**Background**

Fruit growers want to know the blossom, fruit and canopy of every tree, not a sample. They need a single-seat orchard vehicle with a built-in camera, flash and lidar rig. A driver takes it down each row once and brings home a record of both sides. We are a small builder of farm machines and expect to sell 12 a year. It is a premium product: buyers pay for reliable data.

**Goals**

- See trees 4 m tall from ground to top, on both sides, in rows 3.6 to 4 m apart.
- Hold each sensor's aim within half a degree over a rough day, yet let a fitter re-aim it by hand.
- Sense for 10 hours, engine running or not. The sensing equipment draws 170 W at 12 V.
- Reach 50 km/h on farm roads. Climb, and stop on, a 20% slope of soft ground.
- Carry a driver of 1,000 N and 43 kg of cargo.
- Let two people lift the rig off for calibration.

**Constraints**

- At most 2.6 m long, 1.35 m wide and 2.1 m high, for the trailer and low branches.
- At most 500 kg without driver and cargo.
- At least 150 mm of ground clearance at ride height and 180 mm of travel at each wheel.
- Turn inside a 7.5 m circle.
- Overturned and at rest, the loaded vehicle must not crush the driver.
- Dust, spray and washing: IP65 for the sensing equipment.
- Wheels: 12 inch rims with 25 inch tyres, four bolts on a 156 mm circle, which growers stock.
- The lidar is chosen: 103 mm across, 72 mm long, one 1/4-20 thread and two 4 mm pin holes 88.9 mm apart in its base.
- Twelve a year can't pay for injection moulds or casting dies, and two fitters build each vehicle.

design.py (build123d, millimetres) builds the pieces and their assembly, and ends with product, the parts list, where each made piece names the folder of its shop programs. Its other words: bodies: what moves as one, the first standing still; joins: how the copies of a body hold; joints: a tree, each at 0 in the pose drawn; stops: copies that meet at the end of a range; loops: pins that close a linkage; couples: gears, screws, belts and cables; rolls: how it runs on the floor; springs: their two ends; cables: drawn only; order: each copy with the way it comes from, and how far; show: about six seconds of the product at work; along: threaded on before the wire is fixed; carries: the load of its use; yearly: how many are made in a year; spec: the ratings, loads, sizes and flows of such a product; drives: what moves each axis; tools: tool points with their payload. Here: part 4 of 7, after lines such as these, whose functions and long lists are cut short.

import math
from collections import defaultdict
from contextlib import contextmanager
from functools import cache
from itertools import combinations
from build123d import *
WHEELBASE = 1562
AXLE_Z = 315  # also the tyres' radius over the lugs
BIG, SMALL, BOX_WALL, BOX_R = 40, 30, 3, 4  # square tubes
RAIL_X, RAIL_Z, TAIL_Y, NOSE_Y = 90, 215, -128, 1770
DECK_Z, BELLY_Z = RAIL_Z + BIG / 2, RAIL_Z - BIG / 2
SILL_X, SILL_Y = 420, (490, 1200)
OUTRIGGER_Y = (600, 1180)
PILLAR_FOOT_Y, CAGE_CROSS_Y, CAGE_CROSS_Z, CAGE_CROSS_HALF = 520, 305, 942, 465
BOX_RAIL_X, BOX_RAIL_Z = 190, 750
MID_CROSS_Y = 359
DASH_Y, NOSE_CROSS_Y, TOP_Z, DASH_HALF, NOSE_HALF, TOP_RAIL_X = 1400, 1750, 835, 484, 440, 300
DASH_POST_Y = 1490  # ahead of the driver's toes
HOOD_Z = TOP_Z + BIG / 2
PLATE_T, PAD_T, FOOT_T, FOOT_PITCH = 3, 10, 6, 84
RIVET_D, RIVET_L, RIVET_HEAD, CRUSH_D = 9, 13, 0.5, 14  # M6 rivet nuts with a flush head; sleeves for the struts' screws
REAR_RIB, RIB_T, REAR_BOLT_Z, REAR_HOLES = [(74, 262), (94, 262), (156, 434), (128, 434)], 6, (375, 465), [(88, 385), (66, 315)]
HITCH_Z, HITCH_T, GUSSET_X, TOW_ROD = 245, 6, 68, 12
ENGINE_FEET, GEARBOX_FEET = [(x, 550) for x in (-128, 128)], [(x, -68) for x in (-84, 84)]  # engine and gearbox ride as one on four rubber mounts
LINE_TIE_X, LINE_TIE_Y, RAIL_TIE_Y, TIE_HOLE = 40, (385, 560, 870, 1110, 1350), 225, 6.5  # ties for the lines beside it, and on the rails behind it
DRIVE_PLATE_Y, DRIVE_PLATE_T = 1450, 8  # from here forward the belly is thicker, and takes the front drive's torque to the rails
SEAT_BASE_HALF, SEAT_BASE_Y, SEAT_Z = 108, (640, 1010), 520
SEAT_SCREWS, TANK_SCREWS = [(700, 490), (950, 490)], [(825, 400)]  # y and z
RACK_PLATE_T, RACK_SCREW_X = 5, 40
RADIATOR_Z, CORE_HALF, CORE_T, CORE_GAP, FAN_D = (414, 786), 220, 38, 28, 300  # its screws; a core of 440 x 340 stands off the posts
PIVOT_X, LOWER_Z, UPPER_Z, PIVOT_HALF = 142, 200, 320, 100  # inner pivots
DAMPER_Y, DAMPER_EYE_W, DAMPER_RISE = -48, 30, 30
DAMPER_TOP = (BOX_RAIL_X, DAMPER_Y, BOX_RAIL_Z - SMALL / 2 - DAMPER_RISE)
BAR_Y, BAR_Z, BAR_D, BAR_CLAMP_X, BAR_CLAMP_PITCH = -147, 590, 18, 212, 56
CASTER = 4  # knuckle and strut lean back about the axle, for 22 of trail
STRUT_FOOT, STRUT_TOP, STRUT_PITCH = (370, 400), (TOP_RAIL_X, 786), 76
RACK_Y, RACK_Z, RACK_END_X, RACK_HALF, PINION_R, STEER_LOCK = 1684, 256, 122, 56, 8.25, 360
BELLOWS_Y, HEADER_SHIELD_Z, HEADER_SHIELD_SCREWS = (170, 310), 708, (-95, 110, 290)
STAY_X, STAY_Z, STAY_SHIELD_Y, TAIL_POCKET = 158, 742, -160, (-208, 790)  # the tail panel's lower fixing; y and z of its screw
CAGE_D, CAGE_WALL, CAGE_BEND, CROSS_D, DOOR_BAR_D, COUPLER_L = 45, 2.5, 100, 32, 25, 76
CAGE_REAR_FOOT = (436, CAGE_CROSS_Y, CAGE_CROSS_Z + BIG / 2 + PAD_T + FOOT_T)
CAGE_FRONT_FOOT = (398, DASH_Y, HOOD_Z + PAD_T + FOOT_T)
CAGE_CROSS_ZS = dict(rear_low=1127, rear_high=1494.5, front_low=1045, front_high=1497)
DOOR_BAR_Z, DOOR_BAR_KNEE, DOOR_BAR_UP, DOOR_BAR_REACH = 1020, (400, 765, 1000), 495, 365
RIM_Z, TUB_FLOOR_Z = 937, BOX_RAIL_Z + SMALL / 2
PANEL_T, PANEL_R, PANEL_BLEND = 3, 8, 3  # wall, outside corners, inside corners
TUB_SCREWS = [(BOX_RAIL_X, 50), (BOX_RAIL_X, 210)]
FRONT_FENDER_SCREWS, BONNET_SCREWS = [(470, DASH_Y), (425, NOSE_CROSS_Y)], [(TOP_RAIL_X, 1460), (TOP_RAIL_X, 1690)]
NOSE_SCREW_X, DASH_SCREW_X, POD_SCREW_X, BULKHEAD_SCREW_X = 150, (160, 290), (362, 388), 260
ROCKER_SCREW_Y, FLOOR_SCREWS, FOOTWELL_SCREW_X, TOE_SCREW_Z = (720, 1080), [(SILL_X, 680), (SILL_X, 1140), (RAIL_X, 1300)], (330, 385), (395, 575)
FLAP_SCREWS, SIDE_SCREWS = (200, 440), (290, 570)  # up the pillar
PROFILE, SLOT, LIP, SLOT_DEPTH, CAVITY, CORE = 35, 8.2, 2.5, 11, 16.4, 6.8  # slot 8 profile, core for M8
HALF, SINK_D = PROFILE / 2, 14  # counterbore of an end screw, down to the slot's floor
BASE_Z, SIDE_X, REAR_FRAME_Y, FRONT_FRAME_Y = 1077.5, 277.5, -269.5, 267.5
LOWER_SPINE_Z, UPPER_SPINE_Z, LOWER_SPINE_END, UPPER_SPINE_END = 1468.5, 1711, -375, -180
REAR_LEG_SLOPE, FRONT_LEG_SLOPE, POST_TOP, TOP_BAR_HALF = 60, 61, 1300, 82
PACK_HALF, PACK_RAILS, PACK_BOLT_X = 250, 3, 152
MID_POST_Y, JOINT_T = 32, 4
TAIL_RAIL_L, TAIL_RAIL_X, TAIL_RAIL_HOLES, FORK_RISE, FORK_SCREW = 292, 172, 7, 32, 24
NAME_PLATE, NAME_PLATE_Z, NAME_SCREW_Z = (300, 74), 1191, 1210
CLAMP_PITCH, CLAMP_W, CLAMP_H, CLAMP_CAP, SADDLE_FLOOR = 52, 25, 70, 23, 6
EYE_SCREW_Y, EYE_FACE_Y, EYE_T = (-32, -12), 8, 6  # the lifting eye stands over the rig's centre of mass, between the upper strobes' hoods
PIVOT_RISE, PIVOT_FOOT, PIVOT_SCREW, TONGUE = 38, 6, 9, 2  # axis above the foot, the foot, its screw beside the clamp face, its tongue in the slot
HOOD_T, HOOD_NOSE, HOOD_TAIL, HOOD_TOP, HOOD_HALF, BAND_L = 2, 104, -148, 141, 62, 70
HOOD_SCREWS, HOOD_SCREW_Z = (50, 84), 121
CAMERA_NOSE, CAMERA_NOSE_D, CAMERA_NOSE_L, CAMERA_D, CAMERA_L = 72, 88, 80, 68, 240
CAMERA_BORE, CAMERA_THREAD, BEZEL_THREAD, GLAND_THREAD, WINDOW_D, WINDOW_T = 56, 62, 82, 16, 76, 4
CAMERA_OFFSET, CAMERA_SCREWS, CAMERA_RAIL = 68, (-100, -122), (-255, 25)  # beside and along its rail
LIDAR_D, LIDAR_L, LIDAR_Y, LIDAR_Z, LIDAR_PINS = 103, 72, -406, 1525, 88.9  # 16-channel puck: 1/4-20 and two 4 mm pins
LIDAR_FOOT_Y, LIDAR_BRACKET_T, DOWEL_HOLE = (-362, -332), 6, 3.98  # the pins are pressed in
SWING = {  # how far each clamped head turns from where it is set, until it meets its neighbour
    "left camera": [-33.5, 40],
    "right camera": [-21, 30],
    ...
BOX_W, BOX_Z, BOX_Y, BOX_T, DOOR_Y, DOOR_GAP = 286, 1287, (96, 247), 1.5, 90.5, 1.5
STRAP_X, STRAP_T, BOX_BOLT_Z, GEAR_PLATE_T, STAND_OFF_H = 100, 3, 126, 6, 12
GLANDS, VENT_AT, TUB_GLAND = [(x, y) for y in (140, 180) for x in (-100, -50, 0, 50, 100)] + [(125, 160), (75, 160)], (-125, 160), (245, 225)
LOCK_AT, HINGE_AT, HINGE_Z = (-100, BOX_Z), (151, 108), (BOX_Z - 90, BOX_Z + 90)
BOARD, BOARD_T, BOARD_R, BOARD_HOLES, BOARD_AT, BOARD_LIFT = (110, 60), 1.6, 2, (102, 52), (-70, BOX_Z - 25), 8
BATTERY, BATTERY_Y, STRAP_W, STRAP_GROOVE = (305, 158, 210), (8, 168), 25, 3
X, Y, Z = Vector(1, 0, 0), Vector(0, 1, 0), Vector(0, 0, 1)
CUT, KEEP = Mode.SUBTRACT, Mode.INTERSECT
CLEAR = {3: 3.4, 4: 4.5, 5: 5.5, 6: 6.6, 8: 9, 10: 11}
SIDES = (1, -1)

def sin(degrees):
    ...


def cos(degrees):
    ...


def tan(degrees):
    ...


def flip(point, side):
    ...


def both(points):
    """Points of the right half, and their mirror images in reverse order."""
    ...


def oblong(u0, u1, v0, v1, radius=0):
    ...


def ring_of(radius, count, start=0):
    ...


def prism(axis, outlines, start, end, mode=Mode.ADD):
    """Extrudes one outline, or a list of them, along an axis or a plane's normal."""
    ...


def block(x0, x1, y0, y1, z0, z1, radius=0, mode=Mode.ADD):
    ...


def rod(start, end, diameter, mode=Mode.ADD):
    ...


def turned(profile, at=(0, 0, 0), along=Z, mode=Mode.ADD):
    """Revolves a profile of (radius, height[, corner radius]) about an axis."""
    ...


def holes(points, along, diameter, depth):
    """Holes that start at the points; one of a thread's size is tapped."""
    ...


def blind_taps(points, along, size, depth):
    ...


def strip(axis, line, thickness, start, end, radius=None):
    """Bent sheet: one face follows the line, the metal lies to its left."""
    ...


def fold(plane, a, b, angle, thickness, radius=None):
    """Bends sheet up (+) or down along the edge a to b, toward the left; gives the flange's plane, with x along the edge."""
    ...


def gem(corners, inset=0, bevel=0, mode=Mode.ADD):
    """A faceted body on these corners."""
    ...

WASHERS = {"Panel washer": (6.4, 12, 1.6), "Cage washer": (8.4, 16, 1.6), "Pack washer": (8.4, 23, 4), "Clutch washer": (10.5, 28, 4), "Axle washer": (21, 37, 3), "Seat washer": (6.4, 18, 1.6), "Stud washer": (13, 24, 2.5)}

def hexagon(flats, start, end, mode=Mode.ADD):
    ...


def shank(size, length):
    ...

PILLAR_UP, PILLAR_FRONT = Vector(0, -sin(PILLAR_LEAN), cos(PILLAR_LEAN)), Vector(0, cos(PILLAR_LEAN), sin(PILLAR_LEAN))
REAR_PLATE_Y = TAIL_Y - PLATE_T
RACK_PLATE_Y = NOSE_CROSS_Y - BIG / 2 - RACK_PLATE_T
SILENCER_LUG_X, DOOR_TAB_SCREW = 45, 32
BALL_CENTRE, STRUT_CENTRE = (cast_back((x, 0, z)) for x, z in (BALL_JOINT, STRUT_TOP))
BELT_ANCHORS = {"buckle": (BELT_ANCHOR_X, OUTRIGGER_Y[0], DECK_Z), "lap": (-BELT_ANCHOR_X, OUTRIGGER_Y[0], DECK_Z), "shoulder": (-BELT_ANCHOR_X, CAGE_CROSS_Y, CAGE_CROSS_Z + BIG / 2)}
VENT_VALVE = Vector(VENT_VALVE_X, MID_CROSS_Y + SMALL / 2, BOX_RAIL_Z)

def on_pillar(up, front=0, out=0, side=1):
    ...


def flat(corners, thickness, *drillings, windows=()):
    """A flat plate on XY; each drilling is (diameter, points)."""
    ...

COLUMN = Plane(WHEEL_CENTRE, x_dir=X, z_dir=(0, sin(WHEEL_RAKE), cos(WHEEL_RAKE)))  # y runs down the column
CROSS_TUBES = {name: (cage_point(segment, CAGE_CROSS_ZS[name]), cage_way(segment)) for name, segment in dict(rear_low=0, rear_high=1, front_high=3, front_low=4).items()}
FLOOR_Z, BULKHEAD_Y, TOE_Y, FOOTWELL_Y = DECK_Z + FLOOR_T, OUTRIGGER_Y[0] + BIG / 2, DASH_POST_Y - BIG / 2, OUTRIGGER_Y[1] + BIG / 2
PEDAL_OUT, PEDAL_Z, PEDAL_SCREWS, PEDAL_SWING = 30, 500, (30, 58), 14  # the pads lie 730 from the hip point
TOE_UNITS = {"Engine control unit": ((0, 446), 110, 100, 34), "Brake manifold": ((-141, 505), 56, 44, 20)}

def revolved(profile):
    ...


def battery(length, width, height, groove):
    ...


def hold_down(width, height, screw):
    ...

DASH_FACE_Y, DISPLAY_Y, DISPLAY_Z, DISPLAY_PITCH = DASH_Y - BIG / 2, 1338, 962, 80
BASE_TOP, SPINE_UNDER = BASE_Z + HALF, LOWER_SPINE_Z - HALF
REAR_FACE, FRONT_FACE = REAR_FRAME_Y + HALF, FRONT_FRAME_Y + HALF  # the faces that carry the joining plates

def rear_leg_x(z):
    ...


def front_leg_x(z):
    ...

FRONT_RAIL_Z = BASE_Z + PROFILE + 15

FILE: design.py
def make_end_cap():
    with BuildPart() as cap:
        block(-HALF, HALF, -HALF, HALF, 0, 3, 2)
        barbs = [p for z in (-9, -6, -3) for p in ((CORE / 2 - 0.6, z), (CORE / 2 + 0.05, z + 1.5), (CORE / 2 + 0.05, z + 3))]
        turned([(0, -9), *barbs, (0, 0)])  # the barbs are drawn as they lie pressed in the core
    return cap.part


def joining_plate(corners, screws, thickness=JOINT_T, more=()):
    return flat(corners, thickness, (CLEAR[6], screws), *more)


# Screws of the joining plates, x and z
NAME_SCREWS = [(side * rear_leg_x(NAME_SCREW_Z), NAME_SCREW_Z) for side in SIDES]
FOOT_PLATE_SCREWS = [(side * x, z) for side in SIDES for x, z in ((rear_leg_x(1130), 1130), (195, BASE_Z), (60, BASE_Z))]
MOTION_SENSOR_SCREWS = [(x, 1118) for x in (-32, 32)]
APEX_SCREWS = [(side * rear_leg_x(1390), 1390) for side in SIDES]
KNEE_SCREWS = [(SIDE_X, POST_TOP - 60), (SIDE_X, POST_TOP - 22), (front_leg_x(POST_TOP + 24), POST_TOP + 24), (front_leg_x(POST_TOP + 58), POST_TOP + 58)]
HEAD_SCREWS = [(side * x, z) for side in SIDES for x, z in ((40, UPPER_SPINE_Z), (front_leg_x(1660), 1660))]
UPPER_CLAMP_X = front_leg_x(CAGE_CROSS_ZS["rear_high"])
CLAMP_PLATE_SCREWS = [(105, LOWER_SPINE_Z), (front_leg_x(1435), 1435)]


def make_name_plate():
    half, high = NAME_PLATE[0] / 2, NAME_PLATE[1] / 2
    return joining_plate(oblong(-half - 3, half + 3, NAME_PLATE_Z - high, NAME_PLATE_Z + high, 8), NAME_SCREWS, 3)


def make_foot_plate():
    corners = both([(232, BASE_Z - 14, 4), (186, 1146, 4)])
    return joining_plate(corners, FOOT_PLATE_SCREWS, more=[(4, MOTION_SENSOR_SCREWS), (CLEAR[8], [(side * PACK_BOLT_X, BASE_Z) for side in SIDES]), (CLEAR[6], [(x, 1124) for x in (-140, -100, -66, 66, 100)] + [(128, 1112), (128, 1130)])])


def make_motion_sensor():
    with BuildPart() as sensor:
        block(-40, 40, -18, 18, 0, 8, 4)
        block(-24, 24, -18, 18, 0, 24, 4)
        holes([(x, 0, 0) for x, _ in MOTION_SENSOR_SCREWS], Z, CLEAR[4], 8)
    return sensor.part


def make_apex_bracket():
    """On the front of the rear legs, with a flange under the lower spine."""
    with BuildPart() as bracket:
        strip("x", [(45, SPINE_UNDER), (0, SPINE_UNDER), (0, 1375)], JOINT_T, -60, 60, 1.5 * JOINT_T)
        prism("y", both([(55, 1375, 4), (17, 1436), (17, 1460)]), -1, 50, KEEP)
        holes([(x, 0, z) for x, z in APEX_SCREWS], Y, CLEAR[6], JOINT_T)
        holes([(0, 30, SPINE_UNDER)], -Z, CLEAR[6], JOINT_T)
    return bracket.part


def make_knee_plate():
    (x0, z0), (x1, z1) = KNEE_SCREWS[0], KNEE_SCREWS[-1]
    return joining_plate([(x0 - 15, z0 - 14, 4), (x0 + 15, z0 - 14, 4), (x0 + 15, POST_TOP + 4, 10), (x1 + 7, z1 + 20, 4), (x1 - 20, z1 + 5, 4)], KNEE_SCREWS)


def make_head_plate():
    return joining_plate(both([(95, 1645, 4), (60, UPPER_SPINE_Z + 15, 4)]), HEAD_SCREWS, more=[(CLEAR[8], [(0, UPPER_SPINE_Z)])])


def make_clamp_plate():
    corners = [(90, 1452, 4), (195, 1418, 4), (222, 1428, 4), (184, 1532, 4), (150, 1532, 4), (90, 1484, 4)]
    return joining_plate(corners, CLAMP_PLATE_SCREWS + [(UPPER_CLAMP_X, CAGE_CROSS_ZS["rear_high"])])


def make_lifting_eye():
    """On top of the upper spine, for a hoist's shackle"""
    with BuildPart() as eye:
        strip("x", [(EYE_SCREW_Y[0] - 10, 0), (EYE_FACE_Y, 0), (EYE_FACE_Y, 60)], EYE_T, -20, 20)
        prism("y", [(-HALF, -1), (HALF, -1), (HALF, 52, 17), (-HALF, 52, 17)], -60, 20, KEEP)
        holes([(0, y, 0) for y in EYE_SCREW_Y], Z, CLEAR[6], EYE_T)
        holes([(0, EYE_FACE_Y - EYE_T, 34)], Y, 18, EYE_T)
    return eye.part


def make_gusset():
    """Cast corner bracket: its faces lie on y = 0 and z = 0."""
    with BuildPart() as gusset:
        prism("x", [(0, 0), (-62, 0), (-62, JOINT_T), (-JOINT_T, 62), (0, 62)], -15, 15)
        prism("x", [(-JOINT_T, JOINT_T), (-70, JOINT_T), (-JOINT_T, 70)], -11.5, 11.5, CUT)
        prism("x", [(-12, 12, 3), (-38, 12, 3), (-12, 38, 3)], -15, 15, CUT)
        holes([(0, -42, 0)], Z, CLEAR[6], JOINT_T)
        holes([(0, 0, 42)], -Y, CLEAR[6], JOINT_T)
    return gusset.part


def clamp_half(depth):
    """x runs from the tube's centre to the back, z along the tube."""
    prism("z", [(0.5, -CLAMP_H / 2), (depth, -CLAMP_H / 2, 3), (depth, CLAMP_H / 2, 3), (0.5, CLAMP_H / 2)], -CLAMP_W / 2, CLAMP_W / 2)
    rod((0, 0, -CLAMP_W), (0, 0, CLAMP_W), CROSS_D, CUT)


def saddle(depth, floor):
    with BuildPart() as piece:
        clamp_half(depth)
        blind_taps([(0.5, side * CLAMP_PITCH / 2, 0) for side in SIDES], X, 6, 14)
        holes([(0, 0, 0)], X, 11, depth - floor)
        holes([(0, 0, 0)], X, CLEAR[6], depth)
    return piece.part


UPPER_SADDLE = CROSS_TUBES["rear_high"][0].Y - FRONT_FACE - JOINT_T
LOWER_SADDLE = CROSS_TUBES["rear_low"][0].Y - FRONT_FACE
UPPER_FLOOR = 48


def make_upper_saddle():
    return saddle(UPPER_SADDLE, UPPER_FLOOR)


def make_lower_saddle():
    return saddle(LOWER_SADDLE, SADDLE_FLOOR)


def make_clamp_cap():
    with BuildPart() as cap:
        clamp_half(CLAMP_CAP)
        holes([(0, side * CLAMP_PITCH / 2, 0) for side in SIDES], X, CLEAR[6], CLAMP_CAP)
    return cap.part

# ======================================================================== sensor heads


def pivot_half(tapped):
    """Graduated pivot: the axis is y, the clamp face y = 0 and the foot lies under it."""
    with BuildPart() as half:
        block(-15, 15, -18, 18, -PIVOT_RISE, PIVOT_FOOT - PIVOT_RISE, 2)
        prism("y", [(-15, 1 - PIVOT_RISE), (15, 1 - PIVOT_RISE), (13, 0), (-13, 0)], 0, 14)
        rod((0, 0, 0), (0, 14, 0), 38)
        prism("y", [[(r * cos(a) - w * sin(a), r * sin(a) + w * cos(a)) for r, w in ((13, -0.5), (18, -0.5), (18, 0.5), (13, 0.5))] for a in range(0, 360, 30)], 13.5, 14, CUT)
        holes([(0, 0, 0)], Y, 8 if tapped else 8.2, 14)
        holes([(0, -PIVOT_SCREW, -PIVOT_RISE)], Z, CLEAR[6], PIVOT_FOOT)
        half_slot = SLOT / 2 - 0.05
        tongues = [oblong(-half_slot, half_slot, 0, 17)] if tapped else [oblong(side * 6, side * 15, -PIVOT_SCREW - half_slot, half_slot - PIVOT_SCREW) for side in SIDES]
        prism("z", tongues, -PIVOT_RISE - TONGUE, -PIVOT_RISE)  # they keep it from swivelling on its screw
    return half.part


def make_pivot_base():
    return pivot_half(True)


def make_pivot_head():
    return pivot_half(False)


def make_clamp_lever():
    with BuildPart() as lever:
        turned(shank(8, 34) + [(7, 0), (7, 8), (9, 8), (9, 24, 4), (0, 24)])
        gem([(0, -7, 12), (0, 7, 12), (0, -6, 23), (0, 6, 23), (66, -5, 28), (66, 5, 28), (66, -4, 35), (66, 4, 35)], bevel=2)
    return lever.part


# A strobe looks along +x (side 1) or -x; the origin is its pivot, y points forward.
STROBE_REAR, STROBE_FRONT, STROBE_NOSE, STROBE_TOP = 2 * HOOD_T - HOOD_HALF, HOOD_HALF - 2 * HOOD_T, 88, 136


def make_strobe_case():
    with BuildPart() as case_:
        prism("y", [(24, PIVOT_RISE), (38, 18), (STROBE_NOSE, 18), (STROBE_NOSE, STROBE_TOP), (-100, STROBE_TOP), (-128, 118), (-128, 78), (-75, 62), (-55, PIVOT_RISE)], STROBE_REAR, STROBE_FRONT)
        chamfer(case_.edges().filter_by(Axis.X).group_by(Axis.Z)[1], 6)
        prism("y", [(STROBE_NOSE - 10, PIVOT_RISE + 14), (STROBE_NOSE - 10, STROBE_TOP - 4), (-98, STROBE_TOP - 4), (-98, 80), (-52, PIVOT_RISE + 14)], STROBE_REAR + 11, STROBE_FRONT - 11, CUT)
        prism("x", oblong(-42, 42, 66, 126, 5), STROBE_NOSE - 10, STROBE_NOSE, CUT)
        for side in SIDES:
            holes([(x, side * STROBE_FRONT, HOOD_SCREW_Z) for x in HOOD_SCREWS], Y * -side, 5, 10)
            holes([(0, side * PIVOT_SCREW, PIVOT_RISE)], Z, 6, 11)
            prism("z", [oblong(way * 5.5, way * 15.5, side * PIVOT_SCREW - SLOT / 2, side * PIVOT_SCREW + SLOT / 2) for way in SIDES], PIVOT_RISE, PIVOT_RISE + TONGUE + 0.2, CUT)
    return case_.part


def make_strobe_window():
    with BuildPart() as window:
        prism("x", oblong(-42, 42, 66, 126, 5), STROBE_NOSE - 4, STROBE_NOSE)
    return window.part


def make_strobe_lamp():
    """Reflector, flash tube, charging board and capacitors"""
    with BuildPart() as inside:
        prism("y", [(76, 66), (50, 78, 20), (40, 96, 12), (50, 114, 20), (76, 126), (76, 128), (36, 120), (36, 56), (76, 64)], -44, 44)
        rod((56, -44, 96), (56, 44, 96), 8)
        for side in SIDES:
            prism("y", oblong(40, 62, 84, 108), side * 41, side * 44)
        block(-48, 40, -44, 44, PIVOT_RISE + 14, PIVOT_RISE + 19)
        for x, y in ((-25, -22), (-25, 22), (12, -22)):
            rod((x, y, PIVOT_RISE + 18), (x, y, 122), 32)
        block(0, 26, 10, 36, PIVOT_RISE + 18, 84)
    return inside.part


def hood(side):
    """Sun hood: a roof, a short rear flange, and a front wall that turns branches aside."""
    t, length, inner = HOOD_T, HOOD_NOSE - HOOD_TAIL, HOOD_HALF - 2 * HOOD_T
    roof = Plane.XY.offset(HOOD_TOP - t)
    with BuildPart() as piece:
        prism(roof, oblong(HOOD_TAIL, HOOD_NOSE, -inner, HOOD_HALF), 0, t)
        rear = fold(roof, (HOOD_NOSE, -inner), (HOOD_TAIL, -inner), -90, t)
        prism(rear, [(0, 0), (length, 0), (length, 32, 16), (0, 32)], 0, t)
        slope = fold(roof, (HOOD_TAIL, HOOD_HALF), (HOOD_NOSE, HOOD_HALF), -55, t)
        prism(slope, [(0, 0), (length, 0), (length, 4), (length - 12, 62), (6, 62), (0, 4)], 0, t)
        wall = fold(slope, (6, 62), (length - 12, 62), -45, t)
        prism(wall, [(0, 0), (length - 18, 0), (length - 18, 62, 5), (90, 62, 30), (-6, 56, 4), (0, 4)], 0, t)
        holes([(x, -HOOD_HALF, HOOD_SCREW_Z) for x in HOOD_SCREWS], Y, CLEAR[5], t)
        if side < 0:
            mirror(about=Plane.YZ, mode=Mode.REPLACE)
    return piece.part


def make_right_hood():
    return hood(1)


def make_left_hood():
    return hood(-1)


def window_guard(side):
    rear = HOOD_T - HOOD_HALF
    with BuildPart() as guard:
        strip("x", [(rear, STROBE_TOP - 2), (rear, 8), (HOOD_HALF - 8, 8), (HOOD_HALF + 18, 36)], HOOD_T, side * (HOOD_NOSE - BAND_L), side * HOOD_NOSE)
        prism("y", oblong(side * (HOOD_NOSE - BAND_L + 8), side * (HOOD_NOSE - 8), 22, 35, 1.5), rear, rear + HOOD_T, CUT)
        holes([(side * x, rear, HOOD_SCREW_Z) for x in HOOD_SCREWS], Y, CLEAR[5], HOOD_T)
    return guard.part


def make_right_window_guard():
    return window_guard(1)


def make_left_window_guard():
    return window_guard(-1)


def fork_half(cheeks):
    with BuildPart() as half:
        block(-FORK_SCREW - 7, FORK_SCREW + 7, -17, 17, -FORK_RISE, 4 - FORK_RISE, 3)
        for start, end in cheeks:
            prism("y", [(-17, 1 - FORK_RISE), (17, 1 - FORK_RISE), (17, 17, 17), (-17, 17, 17)], start, end)
        holes([(0, -17, 0)], Y, 8, 34)
        holes([(0, -17, 0)], Y, 8.2, 25)
        holes([(side * FORK_SCREW, 0, -FORK_RISE) for side in SIDES], Z, CLEAR[6], 4)
    return half.part


def make_fork_base():
    return fork_half([(-8, 8)])


def make_fork_head():
    return fork_half([(-17, -8), (8, 17)])


# A camera looks along +z; z = 0 is abreast of its pivot.
NOSE_BACK, CAMERA_TAIL, FINE = CAMERA_NOSE - CAMERA_NOSE_L, CAMERA_NOSE - CAMERA_L, 1.5  # the housing's threads are 1.5 pitch
TUBE_BACK, SPIGOT, SEAL_SEAT = CAMERA_TAIL + 20, 12, 2.5
SEAL_BORE, SEAL_LAND_D = 63.2, 63  # the bore over each 60 x 2 O-ring, and the land that backs the ring
LEAD_IN, LEAD_IN_ANGLE, LEAD_IN_R = 2, 20, 0.5  # ISO 3601-2 lead-in, both edges rounded
SEAL_DEPTH = LEAD_IN + SEAL_SEAT  # the ring's groove lies wholly behind the lead-in
BEZEL_Z, WINDOW_Z = CAMERA_NOSE - 20, CAMERA_NOSE - 8.6
CARRIER_BACK, CARRIER_FRONT, CARRIER_BORE, CAMERA_FLANGE, CAMERA_ROOM, CAMERA_PCD = min(CAMERA_SCREWS) - 16, -36, 22, 6, (42, 48), 49
CARRIER_SEALS, GROOVE_D, GROOVE_W = (min(CAMERA_SCREWS) - 9, max(CAMERA_SCREWS) + 9), 53, 3  # an O-ring each side of the screws


def seal_mouth(z, way):
    """The bore that goes over a tube seal, from its mouth at z to its thread."""
    bore, floor = SEAL_BORE / 2, z + way * SEAL_DEPTH
    return [(bore + LEAD_IN * tan(LEAD_IN_ANGLE), z, LEAD_IN_R), (bore, z + way * LEAD_IN, LEAD_IN_R), (bore, floor), (CAMERA_THREAD / 2, floor)]


def make_camera_tube():
    out, bore, thread, land = CAMERA_D / 2, CAMERA_BORE / 2, CAMERA_THREAD / 2, SEAL_LAND_D / 2
    groove = [(thread, TUBE_BACK - SEAL_DEPTH), (thread - 1, TUBE_BACK - SEAL_DEPTH), (thread - 1, TUBE_BACK - LEAD_IN), (land, TUBE_BACK - LEAD_IN)]
    back = [(bore, TUBE_BACK - SPIGOT + 2), (bore + 0.8, TUBE_BACK - SPIGOT), (thread - 1, TUBE_BACK - SPIGOT), (thread, TUBE_BACK - SPIGOT + 1), *groove, (land, TUBE_BACK), (out, TUBE_BACK)]
    with BuildPart() as tube:
        turned(back + [(r, TUBE_BACK + NOSE_BACK - z) for r, z in back[::-1]])
        holes([(0, out, z) for z in CAMERA_SCREWS], -Y, CLEAR[6], out - bore + 1)  # deburred inside, where the carrier's seal passes
    return tube.part


def make_camera_nose():
    out, thread, bezel, front = CAMERA_NOSE_D / 2, CAMERA_THREAD / 2, BEZEL_THREAD / 2, WINDOW_Z - 0.4
    outside = [(CAMERA_D / 2, NOSE_BACK), (out, NOSE_BACK + 14), (out, BEZEL_Z), (bezel - 1, BEZEL_Z), (bezel - 1, BEZEL_Z + SEAL_SEAT), (bezel, BEZEL_Z + SEAL_SEAT), (bezel, front - 2), (bezel - 1, front - 1), (bezel - 1, front)]
    return revolved(outside + [(37.4, front), (37.4, front - 1.2), (34, front - 1.2), (34, NOSE_BACK + 16), (thread, NOSE_BACK + 16), *seal_mouth(NOSE_BACK, 1)[::-1]])


def make_camera_bezel():
    out, bezel, lip = CAMERA_NOSE_D / 2, BEZEL_THREAD / 2, WINDOW_Z + WINDOW_T + 0.4
    core, seat = bezel - 0.54 * FINE, WINDOW_D / 2 + 0.1
    return revolved([(bezel, BEZEL_Z), (out - 0.5, BEZEL_Z), (out, BEZEL_Z + 0.5), (out, CAMERA_NOSE - 1.5), (out - 1.5, CAMERA_NOSE), (34, CAMERA_NOSE), (34, lip + 1.2), (37.4, lip + 1.2), (37.4, lip), (seat, lip), (seat, lip - 3.4), (core, lip - 3.4), (core, BEZEL_Z + 11), (bezel, BEZEL_Z + 11)])


def make_camera_cap():
    out, thread = CAMERA_D / 2, CAMERA_THREAD / 2
    core = thread - 0.54 * FINE
    inside = [*seal_mouth(TUBE_BACK, -1), (thread, TUBE_BACK - SPIGOT - 0.5), (core, TUBE_BACK - SPIGOT - 0.5), (core, CAMERA_TAIL + 3)]
    return revolved(inside + [(GLAND_THREAD / 2, CAMERA_TAIL + 3), (GLAND_THREAD / 2, CAMERA_TAIL - 5), (out - 12, CAMERA_TAIL - 5), (out, CAMERA_TAIL + 3), (out, TUBE_BACK)])


def make_camera_window():
    with BuildPart() as window:
        rod((0, 0, 0), (0, 0, WINDOW_T), WINDOW_D)
    return window.part


def o_ring(bore):
    with BuildPart() as ring:
        Torus(bore / 2 + 1, 1)
    return ring.part


def make_window_seal():
    return o_ring(70)


def make_tube_seal():
    return o_ring(60)


def make_carrier_seal():
    return o_ring(GROOVE_D)


def make_camera_carrier():
    """The holes for the mounting screws end blind in its thick rear wall."""
    out, room, floor, bore = CAMERA_BORE / 2 - 0.05, CAMERA_ROOM[0] / 2, CARRIER_FRONT - CAMERA_ROOM[1], CARRIER_BORE / 2
    with BuildPart() as piece:
        turned([(bore, CARRIER_BACK), (out - 1, CARRIER_BACK), (out, CARRIER_BACK + 1), (out, CARRIER_FRONT - 0.5), (out - 0.5, CARRIER_FRONT), (room, CARRIER_FRONT), (room, floor), (bore, floor)])
        for z in CARRIER_SEALS:
            turned(oblong(GROOVE_D / 2, out + 1, z - GROOVE_W / 2, z + GROOVE_W / 2), mode=CUT)
        blind_taps([(0, out, z) for z in CAMERA_SCREWS], -Y, 6, 10)
        blind_taps([(side * CAMERA_PCD / 2, 0, CARRIER_FRONT) for side in SIDES], -Z, 3, 7)
    return piece.part


def make_camera():
    """Four boards on stand-offs behind a C-mount flange; z = 0 on the flange"""
    with BuildPart() as camera:
        turned([(0, -CAMERA_FLANGE), (27.5, -CAMERA_FLANGE), (27.5, 0), (15, 0), (15, 8), (12.7, 8), (12.7, 0), (0, 0)])
        for k in range(1, 5):
            block(-14.5, 14.5, -14.5, 14.5, -7.6 - 9 * k, -6 - 9 * k, 2)
            block(-7, 7, -7, 7, -6 - 9 * k, -3.5 - 9 * k)
        for x, y in ring_of(16, 4, 45):
            rod((x, y, -43), (x, y, -5), 4)
        block(-8, 8, -7, 7, -56, -43)
        holes([(side * CAMERA_PCD / 2, 0, 0) for side in SIDES], -Z, CLEAR[3], CAMERA_FLANGE)
    return camera.part


def make_lens():
    """C-mount, 1 inch x 32"""
    return revolved([(0, -4), (12.7, -4), (12.7, 0), (18, 0), (18, 14), (21, 14), (21, 28), (19, 28), (19, 44), (25, 52), (25, 76), (21, 76), (12, 83, 22), (0, 84)])


def make_camera_saddle():
    with BuildPart() as piece:
        block(-13, 13, 24, CAMERA_OFFSET - HALF, min(CAMERA_SCREWS) - 8, max(CAMERA_SCREWS) + 8, 2)
        rod((0, 0, -200), (0, 0, 0), CAMERA_D, CUT)
        holes([(0, 0, z) for z in CAMERA_SCREWS], Y, CLEAR[6], CAMERA_OFFSET)
    return piece.part


def make_cable_gland():
    with BuildPart() as gland:
        turned([(4.5, -8), (8, -8), (8, 0), (7.6, 3.5), (7.6, 5.5), (10.6, 5.5), (10.6, 19), (7.6, 25), (4.5, 25)])
        hexagon(19, 0, 3.5)
        holes([(0, 0, -8)], Z, 9, 40)
    return gland.part


def make_vent_plug():
    with BuildPart() as plug:
        turned([(5, -8), (8, -8), (8, 0), (9, 3.5), (9, 10, 2), (0, 10), (0, 7), (5, 7)])
        hexagon(19, 0, 3.5)
        holes([(0, 0, -8)], Z, 10, 15)
    return plug.part


def make_gland_nut():
    with BuildPart() as nut:
        hexagon(22, 0, 5)
        holes([(0, 0, 0)], Z, 16, 5)
    return nut.part


# The lidar's axis is z, from its base
def make_lidar_base():
    radius = LIDAR_D / 2
    with BuildPart() as base:
        turned([(0, 0), (radius - 3, 0), (radius, 3), (radius, 18), (radius - 3, 18), (radius - 3, 10), (20, 10), (20, 17), (6, 17), (6, 52), (0, 52)])
        holes([(0, 0, 0)], Z, 6.35, 8)
        holes([(side * LIDAR_PINS / 2, 0, 0) for side in SIDES], Z, 4.1, 6)
        rod((-radius - 10, 0, 10), (-radius + 2, 0, 10), 11)
    return base.part


def make_lidar_window():
    return revolved([(LIDAR_D / 2 - 2.5, 18), (LIDAR_D / 2 - 0.5, 18), (LIDAR_D / 2 - 0.5, 56), (LIDAR_D / 2 - 2.5, 56)])


def make_lidar_cap():
    radius = LIDAR_D / 2
    return revolved([(radius - 3, 56), (radius, 56), (radius, LIDAR_L, 5), (37, LIDAR_L), (37, LIDAR_L - 0.6), (0, LIDAR_L - 0.6), (0, LIDAR_L - 4), (radius - 3, LIDAR_L - 4)])


def make_lidar_rotor():
    with BuildPart() as rotor:
        turned([(20.5, 11), (26, 11), (26, 17), (45, 17), (45, 20), (12, 20), (12, 54), (42, 54), (42, 56), (0, 56), (0, 52.1), (6.05, 52.1), (6.05, 17.1), (20.5, 17.1)])
        for side in SIDES:
            rod((14, side * 15, 37), (40, side * 15, 37), 26)
            block(-38, -14, side * 14, side * 16, 20, 54)
        block(13, 20, -32, 32, 19, 54)
        block(-37.5, -18, -24, 24, 19, 54)  # counterweight
    return rotor.part


def make_lidar_bracket():
    """The origin is the middle of the lidar's base. Its side wall swings on the front screw; the rear one clamps it through a curved slot."""
    thick, neck, level = LIDAR_BRACKET_T, 24, LOWER_SPINE_Z - LIDAR_Z
    low, high, (clamp, pivot) = level - HALF + 1, level + HALF + 5, [y - LIDAR_Y for y in LIDAR_FOOT_Y]
    reach = pivot - clamp
    with BuildPart() as bracket:
        strip("z", [(neck, thick), (-HALF, thick), (-HALF, pivot + 20)], thick, low - 1, high + 1, 1.5 * thick)
        prism("x", [(-1, low), (pivot + 14, low, 10), (pivot + 14, high, 10), (-1, high)], -60, 60, KEEP)
        prism("y", [(-8, high - 5), (neck, high - 5), (neck, -23), (53, -10, 5), (53, 10, 5), (22, 26, 10), (-22, 26, 10), (-53, 10, 5), (-53, -10, 5), (-17, -23), (-8, high + 4)], 0, thick)
        holes([(-HALF, pivot, level)], -X, 6.2, thick)
        with BuildSketch(Plane.YZ.offset(-40)) as slot:
            SlotArc(Edge.make_three_point_arc(*[(pivot - reach * cos(a), level - reach * sin(a)) for a in (SWING["lidar"][0], 0, SWING["lidar"][1])]), 6.2)
        extrude(slot.sketch, amount=40, mode=CUT)
        holes([(0, 0, 0)], Y, CLEAR[6], LIDAR_BRACKET_T)
        holes([(side * LIDAR_PINS / 2, 0, 0) for side in SIDES], Y, DOWEL_HOLE, LIDAR_BRACKET_T)
    return bracket.part


def make_lidar_screw():
    with BuildPart() as screw:
        turned(shank(6.35, 12.7) + [(4.75, 0), (4.75, 6.35), (0, 6.35)])
        hexagon(4.76, 3, 7, CUT)
    return screw.part


def make_dowel():
    return revolved([(0, 0), (1.6, 0), (2, 0.4), (2, 9.6), (1.6, 10), (0, 10)])


def make_antenna_base():
    with BuildPart() as base:
        gem([(x * w, y * w, z) for x in SIDES for y in SIDES for w, z in ((40, 0), (62, 42))], bevel=8)
        holes([(0, 0, 0)], Z, 6, 12)
    return base.part


def make_antenna_dome():
    with BuildPart() as dome:
        block(-70, 70, -70, 70, 42, 64, 30)
        fillet(dome.faces().sort_by(Axis.Z)[-1].edges(), 14)
    return dome.part


def make_cable_tie():
    with BuildPart() as tie:
        block(-HALF - 1.2, HALF + 10.2, -HALF - 1.2, HALF + 1.2, -7, 7, 3.2)
        block(-HALF, HALF + 9, -HALF, HALF, -7, 7, 2, CUT)
    return tie.part


# ======================================================================== enclosure: x to the right, y up, z from its back toward the door

BOX = Plane((0, BOX_Y[1], BOX_Z), x_dir=X, z_dir=-Y)
BOX_DEPTH, DOOR_FACE, DOOR_HALF, GEAR_FACE = BOX_Y[1] - BOX_Y[0], BOX_Y[1] - DOOR_Y, BOX_W / 2 + DOOR_GAP + BOX_T, BOX_T + STAND_OFF_H + GEAR_PLATE_T
CAM_DEPTH, CATCH_T, GASKET_T = 36, 6, 6
CATCH_Z = DOOR_FACE - CAM_DEPTH + 3
BOX_BOLTS = [(side * STRAP_X, way * BOX_BOLT_Z) for side in SIDES for way in SIDES]
# Centre, width, height and depth of the units on the gear plate
UNITS = {
    "Computer": ((30, 66), 190, 84, 66),
    "Drive dock": ((-105, 62), 44, 80, 80),
    "Satellite receiver": ((30, -24), 56, 48, 26),
    "Modem": ((100, -24), 56, 48, 24),
    "Terminal strip": ((-66, -92), 120, 24, 34),
    "Fuse block": ((36, -92), 52, 34, 40),
    "Power converter": ((102, -86), 56, 34, 44),
}
BOARD_SCREWS = [(BOARD_AT[0] + u * BOARD_HOLES[0] / 2, BOARD_AT[1] - BOX_Z + v * BOARD_HOLES[1] / 2) for u in SIDES for v in SIDES]


def tray(plane, half, depth):
    """A square of sheet with four walls folded up; the corner seams are then welded shut"""
    inner = half - 2 * BOX_T
    corners, length = [(inner, -inner), (-inner, -inner), (-inner, inner), (inner, inner)], 2 * inner
    prism(plane, corners, 0, BOX_T)
    for a, b in zip(corners, corners[1:] + corners[:1]):
        wall = [(0, 0), (length, 0), (length + 1.3, 3), (length + 1.3, depth - 2 * BOX_T), (-1.3, depth - 2 * BOX_T), (-1.3, 3)]
        prism(fold(plane, a, b, 90, BOX_T), wall, 0, BOX_T)


def make_enclosure():
    with BuildPart() as box:
        tray(Plane.XY, BOX_W / 2, BOX_DEPTH)
        holes([(*p, 0) for p in BOX_BOLTS], Z, CLEAR[6], BOX_T)
        holes([(x, -BOX_W / 2, BOX_Y[1] - y) for x, y in [*GLANDS, VENT_AT]], Y, 16.3, BOX_T)
        holes([(-BOX_W / 2, 0, CATCH_Z)], X, CLEAR[6], BOX_T)
    return box.part


def make_enclosure_door():
    with BuildPart() as door:
        tray(Plane((0, 0, DOOR_FACE), x_dir=X, z_dir=-Z), DOOR_HALF, 20)
        holes([(LOCK_AT[0], 0, DOOR_FACE)], -Z, 22, BOX_T)
    return door.part


def make_door_gasket():
    """The enclosure's edge presses it in by a third."""
    outer, inner = BOX_W / 2 + 1, BOX_W / 2 - 7
    return flat(oblong(-outer, outer, -outer, outer, 1), GASKET_T, windows=[oblong(-inner, inner, -inner, inner, 4)])


def make_catch_boss():
    return flat(oblong(-9, 9, -9, 9, 3), CATCH_T, (6, [(0, 0)]))


def make_lock_body():
    with BuildPart() as lock:
        prism("z", oblong(-14, 14, -28, 28, 12), 0, 5)
        turned([(0, -16), (10.9, -16), (10.9, -5), (11.4, -BOX_T), (10.9, -BOX_T), (10.9, 0), (0, 0)])
        turned([(0, -16), (5.05, -16), (5.05, 2), (8.05, 2), (8.05, 5), (0, 5)], mode=CUT)
        prism("z", [(-1.52, -1.52), (8, -1.52), (8, 8), (-1.52, 8)], -12, -7, CUT)  # a quarter turn's room for the spindle's lug
    return lock.part


def make_lock_spindle():
    with BuildPart() as spindle:
        turned([(0, -CAM_DEPTH), (8, -CAM_DEPTH), (8, -16.1), (5, -16.1), (5, 2.1), (8, 2.1), (8, 6), (0, 6)])
        block(-4, 4, -4, 4, -CAM_DEPTH - 2.8, -CAM_DEPTH, 1)
        block(-1.5, 1.5, 0, 7.5, -11.5, -7.5)
        block(-1, 1, -6, 6, 3, 6, mode=CUT)
        holes([(0, 0, -CAM_DEPTH - 2.8)], Z, 5, 14)
    return spindle.part


def make_lock_tongue():
    """Its leading edge is bent back, as a ramp that draws the door onto its gasket."""
    with BuildPart() as tongue:
        prism("z", [(-33, -7), (-12, -7), (-12, -3, 1.5), (-8.5, -3, 1.5), (-8.5, -9, 2), (10, -9, 6), (10, 9, 6), (-33, 9, 6)], 0, PLATE_T)
        prism("z", oblong(-4.1, 4.1, -4.1, 4.1, 0.8), 0, PLATE_T, CUT)
        prism(fold(Plane.XY, (-12, -7), (-33, -7), -20, PLATE_T), [(0, 0), (21, 0), (21, 2), (12, 16, 3), (0, 16, 3)], 0, PLATE_T)
    return tongue.part


def make_hinge_pin():
    return revolved([(0, -18), (2, -18), (2.5, -17.5), (2.5, 20.1), (4.5, 20.1), (4.5, 22, 1), (0, 22)])


def make_box_knuckle():
    with BuildPart() as hinge:
        turned(oblong(2.5, 4.5, -20, 0))
        wall = BOX_W / 2 - HINGE_AT[0]
        prism("z", [(wall, 2.6), (-2, 2.6), (-2, 4.5), (wall + 2, 4.5), (wall + 2, 14), (wall, 14)], -18, -2)
    return hinge.part


def make_door_knuckle():
    with BuildPart() as hinge:
        turned(oblong(2.55, 4.5, 0, 20))
        block(DOOR_HALF - HINGE_AT[0], -2, -6, -2.6, 2, 18)
    return hinge.part


def make_stand_off():
    """Welded all round over a hole in the back wall: a blind thread takes the strap's screw, and its stud the gear plate."""
    return revolved([(3, 0), (8, 0), (8, STAND_OFF_H), (3, STAND_OFF_H), (3, STAND_OFF_H + 14.6), (2.6, STAND_OFF_H + 15), (0, STAND_OFF_H + 15), (0, 9), (3, 9)])


def make_enclosure_strap():
    screws = [(0, FRONT_RAIL_Z), (0, LOWER_SPINE_Z), (0, BOX_Z - BOX_BOLT_Z), (0, BOX_Z + BOX_BOLT_Z)]
    return joining_plate(oblong(-20, 20, FRONT_RAIL_Z - 14, LOWER_SPINE_Z + 14, 5), screws, STRAP_T)


def unit_screws(unit):
    (x, y), _, height, _ = unit
    return [(x, y + side * (height / 2 + 5)) for side in SIDES]


def make_gear_plate():
    return flat(oblong(-134, 134, -136, 136, 6), GEAR_PLATE_T, (CLEAR[6], BOX_BOLTS), (4, [p for unit in UNITS.values() for p in unit_screws(unit)]), (3, BOARD_SCREWS))


def flanged_unit(width, height, depth, screw=4, fins=0, ports=0):
    with BuildPart() as unit:
        block(-width / 2, width / 2, -height / 2, height / 2, 0, depth, 3)
        block(-12, 12, -height / 2 - 10, height / 2 + 10, 0, 4, 3)
        if fins:
            prism("z", [oblong(x - 2, x + 2, -height, height) for x in ((k - (fins - 1) / 2) * width / (fins + 1) for k in range(fins))], depth - 12, depth, CUT)
        if ports:
            prism("z", [oblong(x - 4, x + 4, -6, 6) for x in ((k - (ports - 1) / 2) * width / (ports + 0.5) for k in range(ports))], depth - 5, depth, CUT)
        holes([(0, side * (height / 2 + 5), 0) for side in SIDES], Z, CLEAR[screw], 4)
    return unit.part


def make_computer():
    return flanged_unit(*UNITS["Computer"][1:], fins=17)


def make_drive_dock():
    return flanged_unit(*UNITS["Drive dock"][1:], fins=1)


def make_satellite_receiver():
    return flanged_unit(*UNITS["Satellite receiver"][1:], ports=3)


def make_modem():
    return flanged_unit(*UNITS["Modem"][1:], ports=2)


def make_terminal_strip():
    return flanged_unit(*UNITS["Terminal strip"][1:], ports=10)


def make_fuse_block():
    return flanged_unit(*UNITS["Fuse block"][1:], ports=4)


def make_power_converter():
    return flanged_unit(*UNITS["Power converter"][1:], fins=6)


def make_trigger_board():
    return flat(oblong(-BOARD[0] / 2, BOARD[0] / 2, -BOARD[1] / 2, BOARD[1] / 2, BOARD_R), BOARD_T, (3.2, [(u * BOARD_HOLES[0] / 2, v * BOARD_HOLES[1] / 2) for u in SIDES for v in SIDES]))


def make_board_post():
    with BuildPart() as post:
        hexagon(5.5, 0, BOARD_LIFT)
        turned(shank(3, 4) + [(0, 0)])
        holes([(0, 0, BOARD_LIFT)], -Z, 3, 6)
    return post.part


# Centre, width, height and depth of the units on the cargo tub's floor
TUB_UNITS = {"Charger": ((268, 90), 96, 170, 64), "Main fuse": ((-262, 90), 44, 80, 42)}


def make_charger():
    _, width, height, depth = TUB_UNITS["Charger"]
    with BuildPart() as charger:
        add(flanged_unit(width, height, depth, screw=5, fins=8))
        rod((-28, -height / 2, 30), (-28, -height / 2 - 18, 30), 26)  # mains inlet under its cap
    return charger.part


def make_main_fuse():
    return flanged_unit(*TUB_UNITS["Main fuse"][1:], screw=5, ports=1)


def make_engine_control_unit():
    return flanged_unit(*TOE_UNITS["Engine control unit"][1:], screw=5, ports=5)


def make_brake_manifold():
    return flanged_unit(*TOE_UNITS["Brake manifold"][1:], screw=5)


def make_rig_battery():
    middle = TUB_SCREWS[0][1] - BATTERY_Y[0]
    return battery(*BATTERY, oblong(-BATTERY[0], BATTERY[0], middle - STRAP_W / 2 - 0.2, middle + STRAP_W / 2 + 0.2))


def make_rig_battery_strap():
    return hold_down(BATTERY[0], BATTERY[2], BOX_RAIL_X)


# ======================================================================== where each copy goes, in the order of assembly

PLACES, BODIES, JOINS, STEPS = defaultdict(list), defaultdict(list, chassis=[]), [], [[]]
JOINTS, LOOPS, STOPS, COUPLES, SPRINGS, WHEELS, FASTENERS = [], [], [], [], [], [], {}
STROBES, CAMERAS, SADDLES = {}, {}, []
HAND = {1: "right", -1: "left"}
SCREW_KINDS = {"Button screw": ("ISO7380", "zinc steel"), "Panel screw": ("ISO7380", "blackened steel"), "Cap screw": ("ISO4762", "zinc steel"), "Hex bolt": ("ISO4017", "zinc steel")}


def xyz(point, digits=4):
    return [round(v, digits) + 0.0 for v in point]


def copy(piece, place, body="chassis", **joins):
    """Places a copy; each keyword is a kind of join, with the copies that it is joined to."""
    PLACES[piece].append(place.location if isinstance(place, Plane) else place)
    name = f"{piece}-{len(PLACES[piece])}"
    BODIES[body].append(name)
    for kind, others in joins.items():
        JOINS.extend([name, other, kind] for other in ([others] if isinstance(others, str) else others))
    return name


def step(names, way=None, travel=60, **words):
    """way: the direction that the copies come from, or a list of moves from their place outward."""
    if isinstance(way, list):
        words["path"] = [xyz(move) for move in way]
    elif way is not None:
        words.update({"from": xyz(Vector(way).normalized()), "travel": travel})
    STEPS[-1].append({"put": list(names), **words})
    return names


def put(piece, place, way=None, travel=60, body="chassis", **joins):
    return step([copy(piece, place, body, **joins)], way, travel)[0]


@contextmanager
def group(name, way=None, travel=60):
    STEPS.append([])
    yield
    steps = STEPS.pop()
    STEPS[-1].append({"group": name, "steps": steps})
    step(["@" + name], way, travel)


def at(origin, z=Z, x=None):
    return Plane(Vector(origin), x_dir=x, z_dir=z).location


def screws(kind, size, length, points, into, body="chassis", further=3, then=None):
    piece = f"{kind} M{size}x{length}"
    standard, finish = SCREW_KINDS[kind]
    FASTENERS[piece] = {"bought": f"{standard} M{size}x{length} with thread lock", "finish": finish}
    out, travel = -Vector(into), length + further
    return step([copy(piece, at(p, out), body) for p in points], [out * travel, *then] if then else out, travel)


def nuts(size, points, out, body="chassis", travel=18, then=None):
    FASTENERS[f"Lock nut M{size}"] = {"bought": f"ISO7040 M{size}"}
    return step([copy(f"Lock nut M{size}", at(p, out), body) for p in points], [out * travel, *then] if then else out, travel)


def bolts(kind, size, length, points, into, grip, body="chassis", further=(3, 2)):
    screws(kind, size, length, points, into, body, further[0])
    nuts(size, [Vector(p) + Vector(into) * grip for p in points], into, body, length - grip + further[1])


def washers(piece, points, into, travel=15):
    """Gives the points that the screws' heads bear on."""
    step([copy(piece, at(p, -Vector(into))) for p in points], -Vector(into), travel)
    return [Vector(p) - Vector(into) * WASHERS[piece][2] for p in points]


def slot_nuts(points, out, slot, body="chassis"):
    """Hammer nuts drop into the slot and turn a quarter."""
    for point in points:
        step([copy("Slot nut", at(point, out, Vector(slot).cross(out)), body)], out, 12, turn={"at": xyz(point), "axis": xyz(out), "angle": 90})


def joint(name, kind, on, centre, axis, **words):
    JOINTS.append({"name": name, "type": kind, "on": on, "moves": name, "at": xyz(centre), "axis": xyz(Vector(axis).normalized(), 8), **words})


def loop(first, second, centre, axis=None):
    LOOPS.append({"between": [first, second], "at": xyz(centre), **({"type": "ball"} if axis is None else {"axis": xyz(axis, 8)})})


def pinned(first, second, centre, axis, reach):
    """A loop closed by a cross or cage that carries torque: two points on its pin's axis."""
    for way in SIDES:
        loop(first, second, centre + axis * (way * reach), axis)


def geared(follows, drive, ratio, *between):
    COUPLES.append({"follows": follows, "drive": drive, "ratio": round(ratio, 5), "between": list(between), "unit": True})


def stop(name, value, *between):
    STOPS.append({"joint": name, "at": value, "between": list(between)})


def standing(y, thickness, side=1):
    """For a flat piece whose x and y are the vehicle's x and z, between y and y + thickness."""
    return at((0, y + thickness * (side > 0), 0), Y * -side, X * side)


def crosswise(half, y, z):
    return at((-half, y, z), X, Z)


def lengthwise(x, y, z):
    return at((x, y, z), Y, Z)


def corner(side, y=0):
    return Pos(0, y, 0) * Rot(0, 0, 90 - 90 * side)


def on_axle(side, y, x):
    return at((side * x, y, AXLE_Z), X * side, Y * side)


def caster():
    return Pos(0, WHEELBASE, AXLE_Z) * Rot(CASTER, 0, 0) * Pos(0, -WHEELBASE, -AXLE_Z)


def mirrored(points):
    return [flip(p, side) for p in points for side in SIDES]

def weld_chassis():
    belly = put("Belly plate", Pos(0, 0, BELLY_Z - PLATE_T))
    rails, posts, pillars, dash_posts, nose_posts, brackets = [], [], [], [], [], []
    for side in SIDES:
        x = side * RAIL_X
        rail = put("Lower rail", lengthwise(x, TAIL_Y, RAIL_Z), Z, weld=belly)
        riggers = [put("Outrigger", at((side * (RAIL_X + BIG / 2), y, RAIL_Z), X * side, Z * side), X * side, weld=rail) for y in OUTRIGGER_Y]
        sill = put("Sill", lengthwise(side * SILL_X, SILL_Y[0], RAIL_Z), X * side, weld=riggers)
        pillars.append(put("Pillar", at(on_pillar(0, side=side), PILLAR_UP, PILLAR_FRONT), Z, weld=sill))
        posts.append(put("Rear post", at((x + side * (BIG - SMALL) / 2, TAIL_Y + SMALL / 2, DECK_Z), Z, X), Z, weld=rail))
        backing = {1: put("Arm post", at((x, PIVOT_HALF, DECK_Z), Z, X), Z, weld=rail), -1: posts[-1]}
        dash_posts.append(put("Dash post", at((x, DASH_POST_Y, DECK_Z), Z, Y), Z, weld=rail))
        nose_posts.append(put("Nose post", at((x, NOSE_CROSS_Y, DECK_Z), Z, Y), Z, weld=rail))
        for way in SIDES:
            seat = Pos(RAIL_X + BIG / 2, side * way * PIVOT_HALF, LOWER_Z)
            bracket = put("Rear arm bracket", corner(side) * seat, X * side, weld=[rail, backing[way]])
            put("Front arm bracket", corner(side, BALL_CENTRE.Y) * seat, X * side, weld=rail)
        brackets.append(bracket)
        rails.append(rail)
    put("Front drive plate", Pos(0, 0, BELLY_Z - DRIVE_PLATE_T), -Z, weld=[*rails, belly])
    put("Shaft guard", Pos(), Z, weld=belly)
    put("Engine pan", Pos(0, 0, DECK_Z), Z, weld=rails[0])
    put("Engine pad", Pos(0, 0, DECK_Z), Z, weld=rails[1])
    for side, rail in zip(SIDES, rails):
        put("Mount pad", Pos(flip((*GEARBOX_FEET[1], DECK_Z), side)), Z, weld=rail)
    half = put("Seat base", Pos(0, sum(SEAT_BASE_Y) / 2, DECK_Z), Z, weld=rails[0])
    other = put("Seat base", Pos(0, sum(SEAT_BASE_Y) / 2, DECK_Z) * Rot(0, 0, 180), Z, weld=[rails[1], half])  # the seam under the seat is dressed flush
    put("Seat wall", standing(SEAT_BASE_Y[0] + PLATE_T, PLATE_T), -Y, 30, weld=[half, other, *rails])
    mid = put("Mid cross tube", crosswise(SILL_X - BIG / 2, MID_CROSS_Y, BOX_RAIL_Z), -Y, weld=pillars)
    rear = put("Rear cross tube", crosswise(BOX_RAIL_X - SMALL / 2, TAIL_Y + SMALL / 2, BOX_RAIL_Z), Z, weld=posts)
    cage = put("Cage cross member", crosswise(CAGE_CROSS_HALF, CAGE_CROSS_Y, CAGE_CROSS_Z), Z, weld=pillars)
    nose = put("Nose cross member", crosswise(NOSE_HALF, NOSE_CROSS_Y, TOP_Z), Z, weld=nose_posts)
    top_rails = [put("Top rail", lengthwise(side * RAIL_X, DASH_Y + BIG / 2, TOP_Z), Z, weld=[post, nose]) for side, post in zip(SIDES, dash_posts)]
    dash = put("Dash cross member", crosswise(DASH_HALF, DASH_Y, TOP_Z), Z, weld=top_rails)
    box_rails = [put("Box rail", lengthwise(side * BOX_RAIL_X, TAIL_Y, BOX_RAIL_Z), Z, weld=[mid, rear]) for side in SIDES]
    step([copy("Box cross tube", crosswise(BOX_RAIL_X - SMALL / 2, y, BOX_RAIL_Z), weld=box_rails) for y in BATTERY_Y], Z)
    for side, rail in zip(SIDES, box_rails):
        put("Damper bracket", at(flip(DAMPER_TOP, side) + Z * DAMPER_RISE, -Z, X), -Z, weld=rail)
        top = put("Strut rail", lengthwise(side * TOP_RAIL_X, DASH_Y + BIG / 2, TOP_Z), Z, weld=[dash, nose])
        step([copy("Crush sleeve", Pos(side * TOP_RAIL_X, STRUT_CENTRE.Y + way * STRUT_PITCH / 2, TOP_Z - BIG / 2), weld=top) for way in SIDES], Z)
        put("Pedal plate", Pos(RAIL_X + side * BIG / 2, 0, PEDAL_Z) * standing(TOE_Y, PAD_T, side), -Y, weld=dash_posts[0])
        put("Cage pad", at(flip(CAGE_REAR_FOOT, side) - Z * (PAD_T + FOOT_T), Z, X), Z, weld=cage)
        put("Cage pad", at(flip(CAGE_FRONT_FOOT, side) - Z * (PAD_T + FOOT_T), Z, Y), Z, weld=dash)
    for point, tube in zip(BELT_ANCHORS.values(), ("Outrigger-1", "Outrigger-3", cage)):
        put("Shoulder anchor" if tube == cage else "Belt anchor", at(Vector(point) - X * (PAD_T * (point[0] < 0)), X, Y), Z, weld=tube)
    step([copy("Tail stay", Pos(side * STAY_X, 0, 0), weld=rear) for side in SIDES], -Y)
    put("Column bracket", COLUMN, -Y, weld=dash)
    put("Rack plate", Pos(0, 0, RACK_Z) * standing(RACK_PLATE_Y, RACK_PLATE_T), -Y, weld=nose_posts)
    for side, post in zip(SIDES, posts):
        brackets.append(put("Bar bracket", at((side * (RAIL_X + BIG / 2), TAIL_Y + SMALL / 2, BAR_Z), X * side, Z), X * side, weld=post))
    plate = put("Rear plate", standing(REAR_PLATE_Y, PLATE_T), -Y, weld=rails + posts + brackets)
    hitch = put("Hitch plate", Pos(0, REAR_PLATE_Y, HITCH_Z), -Y, weld=plate)
    put("Tow loop", Pos(0, REAR_PLATE_Y, HITCH_Z), -Z, weld=hitch)
    for side in SIDES:
        put("Plate rib", standing(REAR_PLATE_Y - RIB_T, RIB_T, side), -Y, weld=plate)
        put("Hitch gusset", at((side * GUSSET_X - HITCH_T / 2, REAR_PLATE_Y, HITCH_Z), X, Y), -Y, weld=[plate, hitch])


def set_rivet_nuts():
    for number, side in enumerate(SIDES, 1):
        seats = [
            (f"Lower rail-{number}", Z, [(x, y, DECK_Z) for x, y in FLOOR_SCREWS if x == RAIL_X]),
            (f"Sill-{number}", Z, [(x, y, DECK_Z) for x, y in FLOOR_SCREWS if x == SILL_X]),
            (f"Sill-{number}", X, [(SILL_X + BIG / 2, y, RAIL_Z) for y in ROCKER_SCREW_Y]),
            (f"Outrigger-{2 * number - 1}", Y, [(FOOTWELL_SCREW_X[0], BULKHEAD_Y, RAIL_Z)]),
            (f"Outrigger-{2 * number}", Y, [(x, FOOTWELL_Y, RAIL_Z) for x in FOOTWELL_SCREW_X]),
            (f"Pillar-{number}", X, [on_pillar(up, 0, BIG / 2) for up in SIDE_SCREWS]),
            (f"Pillar-{number}", -PILLAR_FRONT, [on_pillar(up, -BIG / 2) for up in FLAP_SCREWS]),
            (f"Pillar-{number}", PILLAR_FRONT, [on_pillar(DOOR_BAR_UP - DOOR_TAB_SCREW, BIG / 2)]),
            (f"Dash post-{number}", -Y, [(RAIL_X, TOE_Y, z) for z in TOE_SCREW_Z]),
            (f"Nose post-{number}", -Y, [(RAIL_X, NOSE_CROSS_Y - BIG / 2, z) for z in RADIATOR_Z]),
            (f"Seat base-{number}", X, [(SEAT_BASE_HALF - 4, *p) for p in SEAT_SCREWS]),
            (f"Box rail-{number}", Z, [(*p, TUB_FLOOR_Z) for p in TUB_SCREWS]),
            (f"Strut rail-{number}", Z, [(*p, HOOD_Z) for p in BONNET_SCREWS]),
            (f"Tail stay-{number}", -Y, [(STAY_X, TAIL_POCKET[0] + PANEL_T, TAIL_POCKET[1])]),
            ("Rear cross tube-1", -Y, [(SILENCER_LUG_X, TAIL_Y, BOX_RAIL_Z)]),
            ("Cage cross member-1", Z, [(x, CAGE_CROSS_Y, CAGE_CROSS_Z + BIG / 2) for x in POD_SCREW_X]),
            ("Cage cross member-1", Y, [(BULKHEAD_SCREW_X, CAGE_CROSS_Y + BIG / 2, CAGE_CROSS_Z)]),
            ("Dash cross member-1", Z, [(*FRONT_FENDER_SCREWS[0], HOOD_Z)]),
            ("Dash cross member-1", -Y, [(x, DASH_FACE_Y, TOP_Z) for x in DASH_SCREW_X]),
            ("Nose cross member-1", Z, [(*FRONT_FENDER_SCREWS[1], HOOD_Z)]),
            ("Nose cross member-1", Y, [(NOSE_SCREW_X, NOSE_Y, TOP_Z)]),
        ]
        for tube, out, points in seats:
            step([copy("Rivet nut", at(flip(p, side), flip(out, side)), crimp=tube) for p in points], flip(out, side), RIVET_L + 3)  # upset behind the wall
    step([copy("Rivet nut", at((BOX_RAIL_X + SMALL / 2, y, BOX_RAIL_Z), X), crimp="Box rail-1") for y in HEADER_SHIELD_SCREWS], X, RIVET_L + 3)
    put("Rivet nut", at(VENT_VALVE, Y), Y, RIVET_L + 3, crimp="Mid cross tube-1")


def fit_line_ties():
    for y in LINE_TIE_Y:
        ties = [copy("Tunnel tie", corner(side, y) * Pos(LINE_TIE_X, 0, BELLY_Z), snap="Belly plate-1") for side in SIDES]
        step(ties, [Z * 50, Y * (LINE_TIE_Y[3] - y), Z * 800] if y > SEAT_BASE_Y[0] and y != LINE_TIE_Y[3] else Z, 50)  # clear of the seat base and the dash
    step([copy("Rail tie", Pos(side * RAIL_X, RAIL_TIE_Y, DECK_Z), snap=f"Lower rail-{number}") for number, side in enumerate(SIDES, 1)], Z, 50)
